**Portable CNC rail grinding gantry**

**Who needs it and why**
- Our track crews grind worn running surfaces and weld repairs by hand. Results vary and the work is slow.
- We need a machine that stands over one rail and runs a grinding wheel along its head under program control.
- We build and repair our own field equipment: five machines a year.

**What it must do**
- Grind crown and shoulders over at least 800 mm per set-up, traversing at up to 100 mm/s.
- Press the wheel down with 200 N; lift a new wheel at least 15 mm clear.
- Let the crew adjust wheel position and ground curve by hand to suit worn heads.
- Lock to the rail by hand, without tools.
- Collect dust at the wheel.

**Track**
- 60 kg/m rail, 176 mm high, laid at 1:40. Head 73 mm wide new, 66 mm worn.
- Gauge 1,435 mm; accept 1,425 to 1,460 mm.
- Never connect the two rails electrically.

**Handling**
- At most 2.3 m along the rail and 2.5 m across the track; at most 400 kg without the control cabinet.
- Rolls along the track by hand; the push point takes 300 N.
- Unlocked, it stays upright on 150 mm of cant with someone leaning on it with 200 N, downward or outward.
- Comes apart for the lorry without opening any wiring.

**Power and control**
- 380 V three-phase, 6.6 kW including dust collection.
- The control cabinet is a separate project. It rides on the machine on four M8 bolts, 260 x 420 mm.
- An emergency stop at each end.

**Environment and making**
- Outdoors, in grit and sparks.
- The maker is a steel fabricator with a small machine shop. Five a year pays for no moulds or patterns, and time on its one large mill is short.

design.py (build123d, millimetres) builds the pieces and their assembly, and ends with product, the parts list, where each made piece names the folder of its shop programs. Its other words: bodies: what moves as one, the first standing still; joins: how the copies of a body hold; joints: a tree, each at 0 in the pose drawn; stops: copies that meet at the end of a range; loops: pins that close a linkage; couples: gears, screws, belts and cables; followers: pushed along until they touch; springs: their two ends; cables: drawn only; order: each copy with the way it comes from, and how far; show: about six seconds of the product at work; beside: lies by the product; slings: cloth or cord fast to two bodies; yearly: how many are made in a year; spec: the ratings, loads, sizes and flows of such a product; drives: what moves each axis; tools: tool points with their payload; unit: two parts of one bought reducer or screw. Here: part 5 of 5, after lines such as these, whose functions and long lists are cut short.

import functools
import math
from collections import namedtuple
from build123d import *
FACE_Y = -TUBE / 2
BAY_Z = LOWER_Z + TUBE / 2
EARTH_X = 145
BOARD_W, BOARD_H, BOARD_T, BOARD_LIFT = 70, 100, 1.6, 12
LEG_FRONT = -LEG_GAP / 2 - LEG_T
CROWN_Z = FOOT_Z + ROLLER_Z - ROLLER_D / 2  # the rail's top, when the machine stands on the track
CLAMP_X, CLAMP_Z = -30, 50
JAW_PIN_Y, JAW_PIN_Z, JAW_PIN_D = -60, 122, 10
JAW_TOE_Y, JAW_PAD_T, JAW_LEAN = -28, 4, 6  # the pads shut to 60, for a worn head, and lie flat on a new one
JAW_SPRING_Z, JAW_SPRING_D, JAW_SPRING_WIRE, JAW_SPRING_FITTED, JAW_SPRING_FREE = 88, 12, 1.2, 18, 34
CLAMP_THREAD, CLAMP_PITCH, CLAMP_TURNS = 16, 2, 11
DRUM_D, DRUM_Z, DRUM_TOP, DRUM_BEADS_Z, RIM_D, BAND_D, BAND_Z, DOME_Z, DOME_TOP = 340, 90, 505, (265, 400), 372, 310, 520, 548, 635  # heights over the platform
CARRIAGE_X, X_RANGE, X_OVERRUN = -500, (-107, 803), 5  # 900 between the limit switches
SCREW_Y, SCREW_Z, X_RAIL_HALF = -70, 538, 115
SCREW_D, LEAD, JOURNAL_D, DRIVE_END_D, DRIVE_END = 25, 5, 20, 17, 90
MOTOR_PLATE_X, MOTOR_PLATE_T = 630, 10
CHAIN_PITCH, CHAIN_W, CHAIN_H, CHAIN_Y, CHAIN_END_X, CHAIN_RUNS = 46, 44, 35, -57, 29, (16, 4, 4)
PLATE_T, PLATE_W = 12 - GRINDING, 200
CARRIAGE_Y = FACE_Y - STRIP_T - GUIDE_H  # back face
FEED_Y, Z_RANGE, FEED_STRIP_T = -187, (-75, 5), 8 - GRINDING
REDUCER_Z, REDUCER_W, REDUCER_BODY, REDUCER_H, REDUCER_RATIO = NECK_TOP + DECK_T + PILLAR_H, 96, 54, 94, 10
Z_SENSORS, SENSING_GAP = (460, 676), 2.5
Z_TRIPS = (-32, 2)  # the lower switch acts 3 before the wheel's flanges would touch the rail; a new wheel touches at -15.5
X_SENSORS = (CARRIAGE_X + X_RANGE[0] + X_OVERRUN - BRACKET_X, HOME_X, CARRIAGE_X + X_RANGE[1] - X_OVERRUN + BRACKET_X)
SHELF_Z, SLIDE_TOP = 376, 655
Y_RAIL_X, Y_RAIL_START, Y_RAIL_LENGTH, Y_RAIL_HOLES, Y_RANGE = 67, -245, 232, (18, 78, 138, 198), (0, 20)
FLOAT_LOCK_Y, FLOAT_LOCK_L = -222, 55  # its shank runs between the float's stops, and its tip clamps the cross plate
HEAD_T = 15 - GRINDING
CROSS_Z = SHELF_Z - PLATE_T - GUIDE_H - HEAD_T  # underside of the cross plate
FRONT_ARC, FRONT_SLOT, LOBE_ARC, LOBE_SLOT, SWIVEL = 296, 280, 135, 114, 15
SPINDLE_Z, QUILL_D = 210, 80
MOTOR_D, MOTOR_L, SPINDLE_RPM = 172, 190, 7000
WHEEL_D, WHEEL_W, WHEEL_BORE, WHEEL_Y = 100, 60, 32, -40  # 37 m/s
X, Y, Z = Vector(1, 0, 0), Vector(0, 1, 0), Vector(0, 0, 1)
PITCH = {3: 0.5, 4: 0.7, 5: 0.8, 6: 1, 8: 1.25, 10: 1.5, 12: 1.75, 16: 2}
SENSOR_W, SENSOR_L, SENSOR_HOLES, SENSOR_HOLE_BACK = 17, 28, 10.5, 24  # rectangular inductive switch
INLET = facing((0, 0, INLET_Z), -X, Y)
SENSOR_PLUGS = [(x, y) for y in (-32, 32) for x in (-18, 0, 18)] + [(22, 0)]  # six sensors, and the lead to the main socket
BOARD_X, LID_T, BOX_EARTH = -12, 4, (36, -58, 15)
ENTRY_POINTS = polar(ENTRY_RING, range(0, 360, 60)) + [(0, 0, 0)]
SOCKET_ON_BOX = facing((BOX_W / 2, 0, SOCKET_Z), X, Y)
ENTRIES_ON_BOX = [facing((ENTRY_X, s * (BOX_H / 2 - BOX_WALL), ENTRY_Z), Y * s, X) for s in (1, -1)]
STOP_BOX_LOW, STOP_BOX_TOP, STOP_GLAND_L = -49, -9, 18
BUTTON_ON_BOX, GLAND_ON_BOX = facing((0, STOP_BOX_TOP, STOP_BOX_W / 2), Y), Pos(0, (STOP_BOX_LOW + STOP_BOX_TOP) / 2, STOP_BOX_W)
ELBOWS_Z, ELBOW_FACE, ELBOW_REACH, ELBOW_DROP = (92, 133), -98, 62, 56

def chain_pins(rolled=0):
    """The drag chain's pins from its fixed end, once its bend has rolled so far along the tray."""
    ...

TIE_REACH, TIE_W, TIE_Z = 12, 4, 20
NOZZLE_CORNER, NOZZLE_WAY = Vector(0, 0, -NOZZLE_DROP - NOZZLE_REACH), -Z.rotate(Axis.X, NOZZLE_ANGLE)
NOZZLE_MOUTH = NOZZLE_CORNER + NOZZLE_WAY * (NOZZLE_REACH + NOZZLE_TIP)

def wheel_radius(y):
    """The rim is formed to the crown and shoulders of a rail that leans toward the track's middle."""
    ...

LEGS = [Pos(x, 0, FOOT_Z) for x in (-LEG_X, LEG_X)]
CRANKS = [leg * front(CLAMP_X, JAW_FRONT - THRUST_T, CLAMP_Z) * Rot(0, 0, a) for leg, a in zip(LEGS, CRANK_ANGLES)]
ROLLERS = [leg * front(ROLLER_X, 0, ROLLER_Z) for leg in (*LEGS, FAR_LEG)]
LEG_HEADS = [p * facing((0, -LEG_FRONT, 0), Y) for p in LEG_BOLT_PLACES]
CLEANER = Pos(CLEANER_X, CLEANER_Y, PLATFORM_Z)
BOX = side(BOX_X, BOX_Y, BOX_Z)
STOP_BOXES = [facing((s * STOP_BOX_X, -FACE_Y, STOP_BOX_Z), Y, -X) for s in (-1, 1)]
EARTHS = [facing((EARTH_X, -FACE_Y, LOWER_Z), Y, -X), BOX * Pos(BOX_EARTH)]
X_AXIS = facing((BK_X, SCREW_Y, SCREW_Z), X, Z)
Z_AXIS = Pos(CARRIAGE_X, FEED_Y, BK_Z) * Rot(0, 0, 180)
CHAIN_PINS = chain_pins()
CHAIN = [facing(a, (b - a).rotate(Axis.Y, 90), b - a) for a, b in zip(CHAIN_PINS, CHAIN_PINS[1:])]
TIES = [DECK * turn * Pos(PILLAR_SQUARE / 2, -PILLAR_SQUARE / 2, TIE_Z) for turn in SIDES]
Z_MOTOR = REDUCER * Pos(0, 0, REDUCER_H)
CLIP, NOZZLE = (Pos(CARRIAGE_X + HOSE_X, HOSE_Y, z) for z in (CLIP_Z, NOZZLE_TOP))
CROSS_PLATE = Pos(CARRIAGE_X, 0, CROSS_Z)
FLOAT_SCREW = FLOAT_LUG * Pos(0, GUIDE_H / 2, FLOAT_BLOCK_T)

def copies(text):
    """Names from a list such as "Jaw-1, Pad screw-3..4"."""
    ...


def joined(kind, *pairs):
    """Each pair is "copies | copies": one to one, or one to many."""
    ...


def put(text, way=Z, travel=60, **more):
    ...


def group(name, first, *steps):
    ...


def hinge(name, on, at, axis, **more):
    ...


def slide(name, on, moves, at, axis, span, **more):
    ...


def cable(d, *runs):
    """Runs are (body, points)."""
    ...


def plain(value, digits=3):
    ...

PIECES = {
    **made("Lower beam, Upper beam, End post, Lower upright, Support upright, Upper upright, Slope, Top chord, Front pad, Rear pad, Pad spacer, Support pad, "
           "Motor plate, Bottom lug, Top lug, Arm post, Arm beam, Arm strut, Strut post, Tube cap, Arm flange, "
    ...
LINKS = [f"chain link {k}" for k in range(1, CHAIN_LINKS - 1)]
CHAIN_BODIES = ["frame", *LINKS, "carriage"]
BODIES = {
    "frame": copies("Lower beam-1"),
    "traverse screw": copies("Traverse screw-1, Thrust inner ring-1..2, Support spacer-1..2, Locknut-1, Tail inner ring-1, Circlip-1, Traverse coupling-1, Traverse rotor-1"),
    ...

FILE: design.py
JOINS = [
    *joined("weld", "Lower beam-1 | End post-1..2, Lower upright-1..4, Support upright-1, Bottom lug-1", "Upper beam-1 | End post-1..2, Lower upright-1..4, Support upright-1, Upper upright-1..3",
            "Slope-1..2 | End post-1..2", "Top chord-1 | Slope-1..2, Upper upright-1..3, Top lug-1", "End post-1..2 | Peg sleeve-1..2", "End post-1..2 | Front pad-1..2",
            "End post-1..2 | Rear pad-1..2", "Rear pad-1..2 | Pad spacer-1..2", "Lower upright-1 | Tail plate-1", "Support upright-1 | Support pad-1",
            "Lower beam-1, Upper beam-1 | Guide strip-1..2", "Box bracket-1 | Upper upright-2, Upper beam-1",  # the strips are stitch-welded along both edges
            "Bearer-1..4 | Tube cap-3..6", "Arm beam-1 | Bearer-1..4, Cleaner platform-1, Cabinet platform-1", "Cleaner platform-1 | Bearer-1..2", "Cabinet platform-1 | Bearer-3..4, End panel-1",
            "Motor plate-1 | Lower beam-1, Upper beam-1", "Arm post-1 | Arm beam-1, Arm strut-1, Tube cap-1, Arm flange-1..2",
            "Strut post-1 | Arm beam-1, Arm strut-1, Tube cap-2", "Arm beam-1 | Rear pad-3", "Push handle-1 | Side plate-4, Handle end-1",
            "Far leg plate-1 | Side plate-3..4", "Far leg plate-2 | Side plate-3..4",
            *(f"{face} leg plate-{k} | Side plate-{k}, Roller side plate-{k}" for face in ("Front", "Rear") for k in (1, 2)),
            "Clamp screw-1..2 | Crank bar-1..2", "Bellows bracket-1..2 | Bellows collar-1..2"),
    *joined("press", "Rear leg plate-1..2 | Clamp nut-1..2", "Front leg plate-1..2 | Fork dowel-1..2", "Fork-1..2 | Jaw pin-1..2",
            *(f"Roller-{k} | Roller outer ring-{2 * k - 1}..{2 * k}" for k in (1, 2, 3)), "Stop sleeve-1, Support sleeve-1 | Stop buffer-1..2",
            "Carriage plate-1 | Dowel-1..4", "Slide back-1 | Dowel-5..6", "Deck-1 | Pilot ring-1",
            "Cross plate-1 | Pivot bush-1", "Spindle shaft-1 | Nose inner ring-1, Rear inner ring-1, Key-1..3, Spindle hub-1",
            "Spindle rotor-1 | Motor key-1, Motor hub-1", "Spider-1 | Motor hub-1, Spindle hub-1", "Feed nut-1 | Deflector-1..3", "Nose cap-1 | Lip seal-1", "Hose-1 | Nozzle-1", "Cleaner hose-1 | Hose-1, Cleaner inlet-1"),
    *joined("clamp", "Traverse coupling-1 | Traverse screw-1, Traverse rotor-1", "Feed coupling-1 | Feed screw-1, Reducer output-1", "Reducer input-1 | Feed rotor-1",
            "Quill-1 | Front holder-1, Rear holder-1", "Hose clip-1 | Hose-1",
            "Left bellows-1 | Cuff band-1, Cuff band-3", "Right bellows-1 | Cuff band-2, Cuff band-4"),
    *joined("crimp", "Left bellows-1 | Stop sleeve-1, Bellows collar-1", "Right bellows-1 | Support sleeve-1, Bellows collar-2"),  # it is the bands that are crimped, and they squeeze the cuffs on
    *joined("crimp", "Slope-1, Upper upright-1..2 | Rivet nut-1..3"),
    *joined("tie", "Cable tie-1..2 | Pillar-3, Pillar-2"),
    *joined("snap", "Circlip-1 | Traverse screw-1", "Junction box-1 | Cable entry-1..2"),
    *joined("rests", "Front leg plate-1..2 | Stand block-1..2", "Far leg plate-1 | Far block-1", "Cleaner dolly-1 | Cleaner platform-1"),
]


def chain_folds(pins):
    """The angle at each free link's first pin."""
    runs = [b - a for a, b in zip(pins, pins[1:])]
    return [a.get_angle(b) for a, b in zip(runs, runs[1:-1])]


JAW_SWING, CHAIN_FOLD, CHAIN_SAG = 15, 180 / CHAIN_RUNS[1], 3
FOLDS = chain_folds(CHAIN_PINS)
JOINTS = [
    slide("traverse", "frame", "carriage", (CARRIAGE_X, SCREW_Y, SCREW_Z), X, X_RANGE),
    hinge("traverse screw", "frame", X_AXIS.position, X),
    slide("feed", "carriage", "slide", (CARRIAGE_X, FEED_Y, SLIDE_TOP), Z, Z_RANGE),
    hinge("feed screw", "carriage", Z_AXIS.position, Z),
    hinge("feed rotor", "carriage", Z_MOTOR.position, Z),
    slide("float", "slide", "cross slide", (CARRIAGE_X, FLOAT_LOCK_Y, CROSS_Z + HEAD_T), Y, Y_RANGE, holds_by=["Float lock screw-1", "Cross plate-1"]),
    hinge("float screw", "cross slide", FLOAT_SCREW.position, Y),
    hinge("swivel", "cross slide", CROSS_PLATE.position, Z, range=(-SWIVEL, SWIVEL), holds_by=["Lock washer-1", "Cross plate-1"]),
    hinge("spindle", "swivel", (CARRIAGE_X, 0, SPINDLE_Z), Y),
    *({"name": f"crank {k}", "type": "screw", "on": "frame", "moves": f"crank {k}", "at": crank.position, "axis": -Y, "pitch": CLAMP_PITCH, "range": (0, 360 * CLAMP_TURNS)}
      for k, crank in enumerate(CRANKS, 1)),
    *(hinge(f"jaw {k}", "frame", (leg * Pos(CLAMP_X, JAW_PIN_Y, JAW_PIN_Z)).position, -X, range=(0, JAW_SWING)) for k, leg in enumerate(LEGS, 1)),
    *(hinge(f"roller {k}", "frame", roller.position, Y) for k, roller in enumerate(ROLLERS, 1)),
    hinge(LINKS[0], "frame", CHAIN_PINS[1], Y, range=(0, 20), holds_by="load"),  # nothing holds this link but the tray that it lies in
    *(hinge(name, on, at, Y, range=(-CHAIN_SAG - fold, CHAIN_FOLD - fold), limp=True) for name, on, at, fold in zip(LINKS[1:], LINKS, CHAIN_PINS[2:], FOLDS[1:])),
]


def roller_steps(k):
    a, b = 2 * k - 1, 2 * k
    return [group(f"roller {k}", f"Roller-{k}", put(f"Roller outer ring-{a}, Roller inner ring-{a}", Y, 20), put(f"Roller outer ring-{b}, Roller inner ring-{b}", -Y, 20)),
            put(f"@roller {k}", -Z, 140), put(f"Roller spacer-{a}..{b}", -Z, 100), put(f"Roller axle-{k}", Y, 110), put(f"Axle screw-{k}", Y, 15)]

def leg_steps(k):
    a, b, last = 2 * k - 1, 2 * k, 4 * k
    return [group(f"jaw {k}", f"Jaw-{k}", put(f"Jaw pad-{b}", Y, 10), put(f"Pad screw-{last - 1}..{last}", Y.rotate(Axis.X, JAW_LEAN), 15), put(f"Jaw spring-{k}", Y, 25)),
            group(f"crank {k}", f"Clamp screw-{k}", put(f"Crank bar-{k}", -Y, 15), put(f"Grip-{a}..{b}", -Y, 10), put(f"Grip screw-{a}..{b}", -Y, 90),
                  put(f"Grip nut-{a}..{b}", Y, 12), put(f"Thrust washer-{k}", Y, 160)),
            group(f"leg {k}", f"Front leg plate-{k}", put(f"Side plate-{k}", -X, 20), put(f"Roller side plate-{k}", X, 20), put(f"Rear leg plate-{k}", Y, 20),
                  put(f"Clamp nut-{k}", Y, 35), put(f"Jaw pad-{a}", -Z, 30), put(f"Pad screw-{last - 3}..{last - 2}", -Y, 100),
                  *roller_steps(k), put(f"Fork dowel-{k}", -Y, 15), put(f"Fork-{k}", -Y, 30), put(f"Fork screw-{a}..{b}", -Y, 35), put(f"@jaw {k}", -Y, 50),
                  put(f"Jaw pin-{k}", -X, 95), put(f"@crank {k}", -Y, 160), put(f"End washer-{k}", Y, 10), put(f"Keeper screw-{k}", Y, 25)),
            put(f"@leg {k}", -Z, 170), *leg_bolt_steps(k)]


def leg_bolt_steps(k, aside=()):
    """aside: the ways from which the left and the right nuts come, where the front is shut."""
    a, b, heads = 4 * k - 3, 4 * k, len(LEG_HEADS)
    return [put(f"Leg washer-{a}..{b}", Y, 10), put(f"Leg bolt-{a}..{b}", Y, 130),
            *({"put": copies(f"Leg {part}-{first + 2 * n}..{first + 2 * n + 1}"), "path": [Y * -30, *aside[n:n + 1]]} for part, first in (("washer", heads + a), ("nut", a)) for n in (0, 1))]


def support_steps(k, way):
    """A fixed support with its bearing pair goes onto its screw."""
    a, b = 2 * k - 1, 2 * k
    return [group(f"support {k}", f"Fixed support-{k}", put(f"Thrust outer ring-{a}, Thrust inner ring-{a}", way, 35), put(f"Thrust outer ring-{b}, Thrust inner ring-{b}", way, 20),
                  put(f"Support cover-{k}", way, 10), put(f"Cover screw-{4 * k - 3}..{4 * k}", way, 15)),
            put(f"Support spacer-{a}", way, 100), put(f"@support {k}", way, 180), put(f"Support spacer-{b}", way, 60), put(f"Locknut-{k}", way, 55)]


ORDER = [
    {"put": copies("Lower beam-1")}, put("End post-1", -X), put("End post-2", X), put("Lower upright-1..4, Support upright-1"), put("Upper beam-1", Z, 80), put("Upper upright-1..3"),
    put("Slope-1..2"), put("Top chord-1", Z, 80), put("Peg sleeve-1..2", -Y, 70), put("Front pad-1..2", -Y), put("Rear pad-1..2", Y), put("Pad spacer-1..2"),
    put("Tail plate-1, Support pad-1, Motor plate-1", -Y, 80), put("Bottom lug-1, Top lug-1, Box bracket-1", Y), put("Guide strip-1..2", -Y), put("Rivet nut-1..3", -Y, 15),

    put("Strip screw-1..34", -Y), put("Traverse rail-1..2", -Y), put("Traverse rail screw-1..44", -Y), put("Limit switch-1..3"), put("Switch screw-1..6", Z, 25),
    group("left bracket", "Bellows bracket-1", put("Bellows collar-1", -X, 10)), group("right bracket", "Bellows bracket-2", put("Bellows collar-2", X, 10)),
    group("left stop", "Stop sleeve-1", put("Stop buffer-1", X, 10)), group("right stop", "Support sleeve-1", put("Stop buffer-2", -X, 10)),
    group("traverse screw", "Traverse screw-1, Traverse nut-1", put("Nut housing-1", -X, 360), put("Traverse nut screw-1..6", X, 25), put("@left bracket", -X, 270),
          put("@left stop", -X, 130), put("@right bracket", X, 1030), put("@right stop", X, 200), *support_steps(1, X)),
    {"put": ["@traverse screw"], "path": [X * 35, Y * -150]},
    put("Traverse support screw-1..4, Pillow screw-1..2", -Y, 65), {"put": copies("Sleeve screw-1..4"), "path": [X * 105, Y * -90]},
    {"put": ["Tail support-1"], "path": [X * -12, Y * -8, X * -30]}, put("Tail outer ring-1, Tail inner ring-1", -X, 30), put("Circlip-1", -X, 15),
    put("Tail screw-1..4", -X, 40), put("Traverse coupling-1", X, 100),
    put("Traverse motor-1, Traverse rotor-1", X), put("Traverse motor screw-1..4", -X, 32),
    {"put": copies("Traverse motor nut-1, Traverse motor nut-4"), "path": [X * 12, Y * 30]}, {"put": copies("Traverse motor nut-2..3"), "path": [X * 12, Y * -30]}, put("Power plug-1, Encoder plug-1", -Y, 20),

    put("Traverse block-1..2", -X, 300), put("Traverse block-3..4", X, 1100),
    group("carriage plate", "Carriage plate-1", put("Dowel-1..2", -Y, 15), put("Dowel-3..4", Z, 15)), put("@carriage plate", -Y), put("Traverse block screw-1..16, Housing screw-1..4, Bracket screw-1..8", -Y, 20),
    {"put": copies("Left bellows-1, Right bellows-1"), "in_place": "wound"}, {"put": copies("Cuff band-1..4"), "in_place": "tied"},  # the bellows are wrapped round and seamed, and the bands crimped shut
    put("Feed strip-1..2, Stop block-1", -Y), put("Stop block screw-1..2", -Y), put("Feed rail-1..2", -Y), put("Feed rail screw-1..10", -Y, 35),
    put("Feed block-1, Feed block-3", -Z, 200), put("Feed block-2, Feed block-4", Z, 150),
    group("riser", "Riser-1", put("Buffer-1", -Z, 12)), put("@riser", -Y), put("Riser screw-1..4", -Y, 70), put("Limit switch-4..5", -X, 20), put("Switch screw-7..10", -X, 25),
    group("slide back", "Slide back-1", put("Dowel-5..6", -Z, 15), put("Feed stop screw-1", Y, 15), put("Heel-1", Y, 10), put("Heel screw-1..2", Y, 25),
          put("Flag-1..2", -X, 10), put("Flag screw-1..4", -X, 12)), put("@slide back", -Y),
    put("Feed block screw-1..16", -Y, 20), put("Shelf-1", -Z, 30), put("Shelf screw-1..4", -Z, 30), put("Gusset-1..2", -Y, 110), put("Gusset foot screw-1..4", -Z, 25),
    put("Low gusset screw-1..2, Middle gusset screw-1..2, High gusset screw-1..2", -Y, 90),
    group("feed screw", "Feed screw-1, Feed nut-1, Deflector-1..3", put("Nut plate-1", Z, 130), put("Feed nut screw-1..6", -Z, 35), put("Screw cup-1", -Z, 110),
          put("Cup screw-1", -X, 10), put("Cup screw-2", X, 10), *support_steps(2, Z), put("Feed coupling-1", Z, 35)),
    put("@feed screw", -Y, 130), put("Feed support screw-1..4", -Y, 65), put("Nut plate screw-1..4", Z, 95),
    group("deck", "Deck-1", put("Pilot ring-1", Z, 10), put("Pillar-1..4", Z, 10), put("Pillar screw-1..4", -Z, 20)), put("@deck", Z, 20), put("Deck screw-1..3", Z, 25),
    put("Reducer-1, Reducer output-1, Reducer input-1", Z, 70), put("Reducer screw-1..4", Z, 70), put("Feed motor-1, Feed rotor-1, Encoder cap-1", Z, 45), put("Feed motor screw-1..4", Z, 18),
    {"put": copies("Cable tie-1..2"), "in_place": "tied"}, put("Chain moving end-1", Z, 20), put("Chain deck screw-1..2", -Z, 18),
    group("tray", "Tray-1", put("Chain fixed end-1"), put("Chain end screw-1..2", -Z, 18)), put("@tray", X, 600), put("Tray screw-1..3", -Y, 20),
    *({"put": [f"Chain link-{k}"], "in_place": "opened"} for k in range(1, len(LINKS) + 1)),  # each link's plates spring open over its neighbour's pins

    put("Cross rail-1..2", -Z), put("Cross rail screw-1..6", -Z, 35), put("Float nut-1", -Z, 10), put("Float block screw-3..4", -Z, 40),
    group("nose cap", "Nose cap-1", put("Lip seal-1", Y, 12)),
    group("spindle motor", "Spindle motor-1, Spindle rotor-1, Motor key-1, Motor plug-1", put("Motor hub-1", Y, 30), put("Spider-1", Y, 20)),
    group("shaft", "Spindle shaft-1", put("Rear outer ring-1, Rear inner ring-1", -Y, 50), put("Key-1", X, 10),
          put("Spindle hub-1", -Y, 40)),  # its set screw is tightened here, before the quill covers it
    group("spindle", "Quill-1", put("Wave washer-1", -Y, 50), put("@shaft", -Y, 450), put("Nose outer ring-1, Nose inner ring-1", Y, 150),
          put("Key-2..3", X, 10), put("@nose cap", Y, 130), put("Nose screw-1..4", Y, 20),
          put("Inner flange-1", Y, 130), put("Wheel bush-1", Y, 110), put("Bell-1", -Y, 80), put("Motor ring-1", -Y, 10),
          put("Bell screw-1..4", -Y, 70), put("@spindle motor", -Y, 50), put("Spindle motor screw-1..4", Y, 40)),
    group("swivel", "Swivel arm-1", put("Front holder-1, Rear holder-1", -Z, 20), put("Holder screw-1..8", Z, 30)),
    group("float lug", "Float lug-1", put("Float screw-1", -Y, 75), put("Float screw nut-1", Y, 60)),
    group("head", "Cross plate-1", put("Pivot bush-1", Z, 20), put("Cross block-1..4", Z, 20), put("Cross block screw-1..16", -Z, 25), put("Float stop nut-1..2", Z, 10),
          put("Float stop-1..2", Z, 35), put("@float lug", Z, 10), put("Float block screw-1..2", Z, 40),
          put("Rim screw-1", -X.rotate(Axis.Z, 72), 15), put("Rim screw-2", X.rotate(Axis.Z, -72), 15), put("Pivot-1", Z, 40), put("@swivel", -Z, 20),
          put("End washer-3", -Z, 10), put("Pivot screw-1", -Z, 25), put("Lock washer-1..3", Z, 10), put("Lock screw-1..3", Z, 35), put("@spindle", -Y, 330),
          put("Pinch screw-1..4", -Z, 55), put("Guard cheek-1..2", -Z, 10), put("Guard screw-7..10", -Z, 15),
          put("Blotter-1", Y, 110), put("Wheel-1", Y, 110), put("Blotter-2", Y, 45), put("Outer flange-1", Y, 45), put("Wheel nut-1", Y, 30),
          put("Flap-1..2, Wheel guard-1", -Z, 10), put("Guard screw-1..6", -Z, 15)),
    put("@head", -Y, 350), put("Float lock screw-1", Z, 60),
    put("Hose guard-1, Hose stud-1", -X, 20), put("Gusset side screw-1..2", -X, 15), put("Contact sensor-1", X, 20), put("Gusset side screw-3..4", X, 15),
    put("Hose clip-1", -X, 20), put("Clip screw-1", -X, 15), put("Hose-1", Z, 50), put("Nozzle-1", -Z, 50),

    *leg_steps(1), *leg_steps(2), put("Peg-1, Peg-3", -Y, 25), put("Peg-2, Peg-4", Y, 25),
    put("Earth washer-1", Y, 10), put("Earth lug-1", Y, 10), put("Earth screw-1", Y, 15),
    put("Stop box-1, Stop button-1", Y, 20), put("Stop box-2, Stop button-2", Y, 20), put("Stop box screw-1..4", Y, 15),
    put("Junction box-1", X, 20), put("Box screw-1..4", X, 20), put("Earth washer-2", X, 80), put("Earth lug-2", X, 80), put("Earth screw-2", X, 80),
    put("Sensor board-1", X, 80), put("Board screw-1..4", X, 80),
    put("Cable entry-1", Z, 15), put("Cable entry-2", -Z, 15), put("Main socket-1", Y, 25), put("Box cover screw-1..4", Y, 20), put("Lid gasket-1", X, 10), put("Box lid-1, Box window-1", X, 20), put("Box cover screw-5..8", X, 20),
    group("outrigger", "Arm post-1", put("Arm beam-1", Y), put("Bearer-1..2", -X), put("Bearer-3..4", X), put("Tube cap-3..4", -X), put("Tube cap-5..6", X),
          put("Cleaner platform-1, Cabinet platform-1"), put("End panel-1"), put("Strut post-1"),
          put("Arm strut-1"), put("Tube cap-1..2"), put("Arm flange-1..2", -Y), put("Rear pad-3", Y)),
    put("@outrigger", Y),
    *({"put": copies(f"Arm {part}-{k}, Arm {part}-{k + 2}"), "path": [Y * 30, X * way]} for part in ("washer", "screw") for k, way in ((1, -100), (2, 100))),
    group("far leg", "Far leg plate-1", put("Side plate-3", -X, 20), put("Side plate-4", X, 20), put("Far leg plate-2", Y, 20), put("Push handle-1", X, 20), put("Handle end-1", Z, 30), *roller_steps(3)),
    put("@far leg", Y, 20), put("Leg spacer-1, Leg spacer-3", Z, 150), put("Leg spacer-2, Leg spacer-4", Z, 40), *leg_bolt_steps(3, (X * -60, X * 60)),
    put("Cleaner dolly-1, Cleaner bow-1, Cleaner drum-1, Cleaner inlet-1, Cleaner latch-1..2, Cleaner rim-1, Cleaner band-1, Cleaner dome-1"),
    {"put": ["Cleaner hose-1"], "in_place": "threaded"},  # it is bent to reach, and its cuffs are pushed home
    put("Stand block-1..2, Far block-1", -Z, 20), put("Rail sample-1", Y, 20),  # it is the machine that is lifted onto its blocks
]


def in_entry(which, hole):
    """A lead's way through a hole of the box's upper (0) or lower (1) cable entry, from outside."""
    place = BOX * ENTRIES_ON_BOX[which] * Pos(ENTRY_POINTS[hole])
    return [(place * Pos(0, 0, z)).position for z in (40, 12, -8)]


def to_socket(start, along, across):
    """From a cable entry to the back of the main socket."""
    end = (BOX * SOCKET_ON_BOX * Pos(along, across, -16)).position
    return [Vector((start.X + end.X) / 2, (start.Y + end.Y - 16) / 2, end.Z + math.copysign(9, start.Z - end.Z)), end]


def to_board(k):
    """Down onto the sensor board's k-th plug."""
    return [(BOX * Pos(BOARD_X + SENSOR_PLUGS[k][0], SENSOR_PLUGS[k][1], BOARD_LIFT + z)).position for z in (22, BOARD_T)]


def chained(d, hole, across, out, inside, *runs):
    """A lead from the junction box, over the upper beam and through the drag chain; across and out give its place in the chain."""
    y, floor, lane = CHAIN_Y + across, CHAIN_PINS[0].Z - out, Vector(across, 0, -out)
    feed = [Vector(95, 80, 858) + lane, Vector(112, 35, 825) + lane, Vector(125, -15, 765) + lane, (90, y + 4, floor + 4), (CHAIN_END_X + 10, y, floor)]
    inner = [(body, [(link * Pos(CHAIN_PITCH / 2, 0, -out)).position + Y * across]) for body, link in zip(CHAIN_BODIES, CHAIN)]
    return cable(d, ("frame", inside[::-1] + in_entry(0, hole)[::-1] + feed), *inner, ("carriage", [CHAIN_PINS[-1] + Vector(12, across, out)]), *runs)


def fixed(d, hole, inside, *points):
    """A lead from the junction box's lower entry, along the back of the truss."""
    return cable(d, ("frame", inside[::-1] + in_entry(1, hole)[::-1] + list(points)))


def motor_lead(d, hole, along, k):
    """It loops from its elbow plug under the traverse motor."""
    x, y, lane = MOTOR_PLATE_X + MOTOR_PLATE_T + ELBOWS_Z[k], SCREW_Y + ELBOW_FACE - ELBOW_REACH, Z * 12 * k
    way = [(95, 105, 545), (190, 60, 490), (400, 44, 470), (620, 44, 460), (700, 15, 452)]
    return fixed(d, hole, to_socket(in_entry(1, hole)[-1], along, 16 * k - 8), *(Vector(p) + lane * (p[0] < 600) + X * 14 * k * (p[0] > 650) + Y * 10 * k for p in way),
                 (x - 8, -45, 455), (x - 4, -100, 450), (x, -143, 400), (x, -185, 362), (x, y + 3, 385), (x, y, 444))


def switch_lead(k, hole):
    x, way = X_SENSORS[k], math.copysign(1, X_SENSORS[k])
    z = BAY_Z + 20 + 6 * k
    run = [(62, 70, z + 45), (20, 45, z + 4), (-60, 45, z), (-300, 36, z), (x + 60, 36, z - 5)] if way < 0 else [(100, 90, z + 50), (180, 40, z + 20), (x - 60, 36, z - 15)]
    return fixed(4, hole, to_board(k), *run, (x - 8 * way, 22, BAY_Z + 10), (x, FACE_Y + SENSOR_L, BAY_Z + SENSOR_W / 2))


def stop_lead(k, *way):
    """From the middle way of a cable entry round into the gland of a stop."""
    gland = (STOP_BOXES[k] * GLAND_ON_BOX * Pos(0, 0, STOP_GLAND_L)).position
    inward = X * math.copysign(1, -gland.X)
    entry = in_entry(1 - k, 6)
    return cable(5, ("frame", to_socket(entry[-1], 12 * k - 6, 8)[::-1] + entry[::-1] + [*way, gland + inward * 75, gland + inward * 35 + Y * 32, gland + Y * 12, gland]))


def in_tie(k, across=0):
    """A lead's way down through a cable tie."""
    return [(TIES[k] * Pos(TIE_REACH + 1.5, across, z)).position for z in (14, 2, -10, -22)]


def feed_switch_lead(k, hole, across):
    x, y, top = CARRIAGE_X - PLATE_W / 2 - SENSOR_W / 2, CARRIAGE_Y - PLATE_T / 2 - 12, Z_SENSORS[k] + SENSOR_W / 2
    down = [(x - 18, y - 12, 705), (x - 22, y - 14, 600), (x - 20, y - 14, 525), (x - 8, y - 5, top + 22), (x, y, top)] if k == 0 else [(x, y - 4, top + 35), (x, y, top)]
    return chained(4, hole, across, -6, to_board(3 + k), ("carriage", [(-488 - 6 * k, -80, 846), (-505, -108 - 6 * k, 856), (-544, -122 - 6 * k, 868), *in_tie(1, 4.4 * k - 2.2),
                                                                   (-570 + 6 * k, -128, 770), *down]))


# Supplies, all from the control cabinet on its platform; it takes 380 V three-phase and neutral behind a 20 A breaker and a type B residual-current device.
# Through the main socket, whose 14 power contacts carry 11 cores and whose 50 signal contacts carry 40; motor and encoder leads are screened:
#   traverse drive 220 V, 4 A (8 A peak) -> traverse motor, 4 x 1.5 mm2;  5 V 0.2 A -> its encoder, 7 cores
#   feed drive 220 V, 3 A (6 A peak) and brake output 24 V 0.5 A -> feed motor and brake, 4 x 0.75 + 2 x 0.5 mm2;  5 V 0.2 A -> its encoder, 7 cores
#   inverter 380 V, 8 A (16 A peak) -> spindle motor, 4 x 1.5 mm2; the controller holds the grinding force by this current
#   each motor's thermal protector -> its drive's trip input, 2 x 0.25 mm2 in the motor's lead
#   protective earth -> the socket's terminal -> the truss's earth screw, 10 mm2, and the box's own; each motor lead's fourth core earths its motor's case
#   24 V 0.5 A -> sensor board (fuse, lamp) -> three traverse switches, two feed switches and the contact sensor, 3 x 0.25 mm2 each -> six controller inputs
#   safety relay 24 V, two channels -> both stop buttons, 4 x 0.5 mm2 each, and the cabinet's own; any of them drops the contactor of all three drives and lets the feed brake close
# From the cabinet's switched outlet, 220 V 6 A -> the vacuum cleaner, by its own cord and plug
CABLES = [
    motor_lead(8, 1, -18, 0),
    motor_lead(7, 2, -18, 1),
    {**fixed(7, 0, to_socket(in_entry(1, 0)[-1], -32, 0), (100, 108, 555), (126, 84, 505), (EARTH_X, 44, 470), (EARTHS[0] * Pos(0, 25, 5)).position), "finish": "green plastic"},
    {**cable(3, ("frame", [(EARTHS[1] * Pos(p)).position for p in ((0, 25, 5), (-2, 36, 6), (-4, 46, 14), (0, 46, 24), (8, 46, 26))])), "finish": "green plastic"},
    switch_lead(0, 3), switch_lead(1, 4), switch_lead(2, 5),
    chained(8, 1, -10, 3, to_socket(in_entry(0, 1)[-1], 18, -8), ("carriage", [(-470, -72, 858), (-438, -110, 868), (-440, -195, 876), *in_tie(0), (-450, -242, 720)]),
            ("slide", [(-457, -245, 636), (-478, -255, 544), (-511, -275, 473), (-526, -300, 425)]),
            ("swivel", [(-522, -340, 368), (-499, -385, 322), (-467, -435, 300), (-438, -478, 282), (-419, -514, 263)])),
    chained(8, 2, 0, 3, to_socket(in_entry(0, 2)[-1], 18, 8), ("carriage", [(-470, -58, 862), (-440, -68, 900), (-442, -105, 975), (-451, -165, 1000)])),
    chained(7, 0, 10, 3, to_socket(in_entry(0, 0)[-1], 30, 0), ("carriage", [(-465, -47, 862), (-428, -56, 905), (-436, -100, 1005), (-453, -167, 1039)])),
    feed_switch_lead(0, 3, -10), feed_switch_lead(1, 4, -4),
    chained(4, 5, 6, -6, to_board(5), ("carriage", [(-470, -53, 845), (-432, -85, 835), (-420, -130, 760), (-392, -135, 660)]),
            ("slide", [(-390, -135, 446), (-390, -135, 407), (-390, -142, 389), (-390, -160, 382), (-390, -178, 389), (-390, -185, 407),
                       (-390, -185, 446)])),  # the loop under the contact sensor pays out the feed's stroke
    cable(7, ("swivel", [(-419, -610, 263), (-412, -634, 258), (-396, -636, 238), (-394, -612, 226)])),
    cable(5, ("frame", to_board(6)[::-1] + [(BOX * SOCKET_ON_BOX * Pos(0, -8, -16)).position])),
    stop_lead(0, (70, 70, 560), (15, 44, 548), (-80, 38, 570), (-200, 36, 625), (-450, 36, 632), (-650, 40, 628), (-740, 62, 616)),
    stop_lead(1, (125, 105, 862), (160, 70, 800), (190, 42, 690), (260, 35, 640), (450, 36, 632), (650, 40, 628), (740, 62, 616)),
]


def grinding_pass(start, end, turns):
    steps, way = [], 1 if end > start else -1
    for k in range(start + way, end + way, way):
        pins = chain_pins(k * CHAIN_PITCH / 4)
        folds = {name: fold - drawn for name, fold, drawn in zip(LINKS[:-1], chain_folds(pins), FOLDS)}
        steps.append({"move": {"traverse": pins[-1].X - CHAIN_PINS[-1].X, "spindle": 360 * turns + 90 * abs(k - start), **folds}, "seconds": 0.08, "steady": True})
    return steps


TOUCH = CROWN_Z + wheel_radius(0) - SPINDLE_Z  # the feed at which a new wheel meets the crown
CENTRING = -(WHEEL_Y + WHEEL_W / 2) * 360 / PITCH[8]  # the turn of the float's screw that brings it over the crown
product = plain({
    "name": "Portable CNC rail grinding gantry",
    "yearly": 5,
    "pieces": PIECES,
    "bodies": BODIES,
    "joins": JOINS,
    "joints": JOINTS,
    "stops": [{"joint": "traverse", "at": X_RANGE[0], "between": ["Bellows collar-1", "Stop buffer-1"]},
              {"joint": "traverse", "at": X_RANGE[1], "between": ["Bellows collar-2", "Stop buffer-2"]},
              {"joint": "feed", "at": Z_RANGE[0], "between": ["Feed stop screw-1", "Stop block-1"]},
              {"joint": "feed", "at": Z_RANGE[1], "between": ["Nut plate-1", "Buffer-1"]},
              {"joint": "float", "at": Y_RANGE[0], "between": ["Float stop-1", "Float lock screw-1"]},
              {"joint": "float", "at": Y_RANGE[1], "between": ["Float stop-2", "Float lock screw-1"]},
              *({"joint": "swivel", "at": at, "between": ["Lock screw-1", "Cross plate-1"]} for at in (-SWIVEL, SWIVEL)),
              *({"joint": f"crank {k}", "at": 360 * CLAMP_TURNS, "between": [f"End washer-{k}", f"Clamp nut-{k}"]} for k in (1, 2))],
    "loops": [{"between": [LINKS[-1], "carriage"], "at": CHAIN_PINS[-2], "axis": Y}],
    "couples": [{"follows": "traverse screw", "drive": "traverse", "ratio": -360 / LEAD, "between": ["Traverse screw-1", "Traverse nut-1"], "unit": True},
                {"follows": "feed screw", "drive": "feed", "ratio": -360 / LEAD, "between": ["Feed screw-1", "Feed nut-1"], "unit": True},
                {"follows": "feed rotor", "drive": "feed screw", "ratio": REDUCER_RATIO, "between": ["Reducer input-1", "Reducer output-1"], "unit": True},
                {"follows": "float", "drive": "float screw", "ratio": PITCH[8] / 360, "between": ["Float nut-1", "Float screw-1"]}],
    "followers": [{"joint": f"jaw {k}", "between": [f"Jaw-{k}", f"Thrust washer-{k}"], "toward": 1} for k in (1, 2)],
    "springs": [{"copy": f"Jaw spring-{k}", "from": ["frame", (leg * Pos(CLAMP_X, LEG_FRONT, JAW_SPRING_Z)).position],
                 "to": [f"jaw {k}", (leg * Pos(CLAMP_X, LEG_FRONT - JAW_SPRING_FITTED, JAW_SPRING_Z)).position]} for k, leg in enumerate(LEGS, 1)],
    "slings": [[name, "frame", "carriage"] for name in copies("Left bellows-1, Right bellows-1")] + [["Cleaner hose-1", "frame", "slide"]],
    "drives": [{"joint": "traverse", "by": ["Traverse motor-1", "Traverse rotor-1"], "rated": 5400, "peak": 10800, "speed": 100},
               {"joint": "feed", "by": ["Feed motor-1", "Feed rotor-1"], "rated": 1500, "peak": 1500, "speed": 25, "brake": True},  # the coupling slips here, before a leg can lift in its clamp
               {"joint": "spindle", "by": ["Spindle motor-1", "Spindle rotor-1"], "rated": 5, "peak": 11, "speed": SPINDLE_RPM * 6}],
    "tools": [{"on": "Wheel-1", "at": (CARRIAGE_X, WHEEL_Y + WHEEL_W / 2, SPINDLE_Z - WHEEL_D / 2), "payload_kg": 2}],  # it carries no load but its wheel, which it presses down with 200 N
    "cables": CABLES,
    "order": ORDER,
    "beside": ["Rail sample-1"],
    "show": [{"move": {"spindle": 360, "feed": Z_TRIPS[1], "float screw": CENTRING}, "seconds": 0.5}, {"move": {"spindle": 720, "feed": TOUCH}, "seconds": 0.7}, *grinding_pass(0, 28, 2),
             {"move": {"spindle": 3600, "feed": Z_TRIPS[1]}, "seconds": 0.4}, {"move": {"spindle": 3960, "swivel": 10}, "seconds": 0.4},
             {"move": {"spindle": 4320, "feed": TOUCH}, "seconds": 0.4}, *grinding_pass(28, 0, 12),
             {"move": {"spindle": 7200, "feed": 0}, "seconds": 0.4}, {"move": {"spindle": 7560, "float screw": 0, "swivel": 0}, "seconds": 0.5}],
    "spec": {"grams": 305000,
             "volts": 380, "watts": 6600,
             "loads": [{"on": "Wheel-1", "newtons": 200, "way": Z}, {"joint": "traverse", "newtons": 5400}, {"joint": "feed", "newtons": 5000}, {"joint": "crank 1", "newton_metres": 26},
                       {"on": "Handle end-1", "newtons": 300, "way": X}, {"on": "Peg-1", "newtons": 1000, "way": Z}],
             "flows": [{"of": "air", "bar": 0.2, "in": NOZZLE.position + NOZZLE_MOUTH - NOZZLE_WAY * 8,
                        "out": (CLEANER * INLET * Pos(0, 0, DRUM_D / 2 + 12)).position, "bore": 26}]},  # the 0.2 bar is suction
})
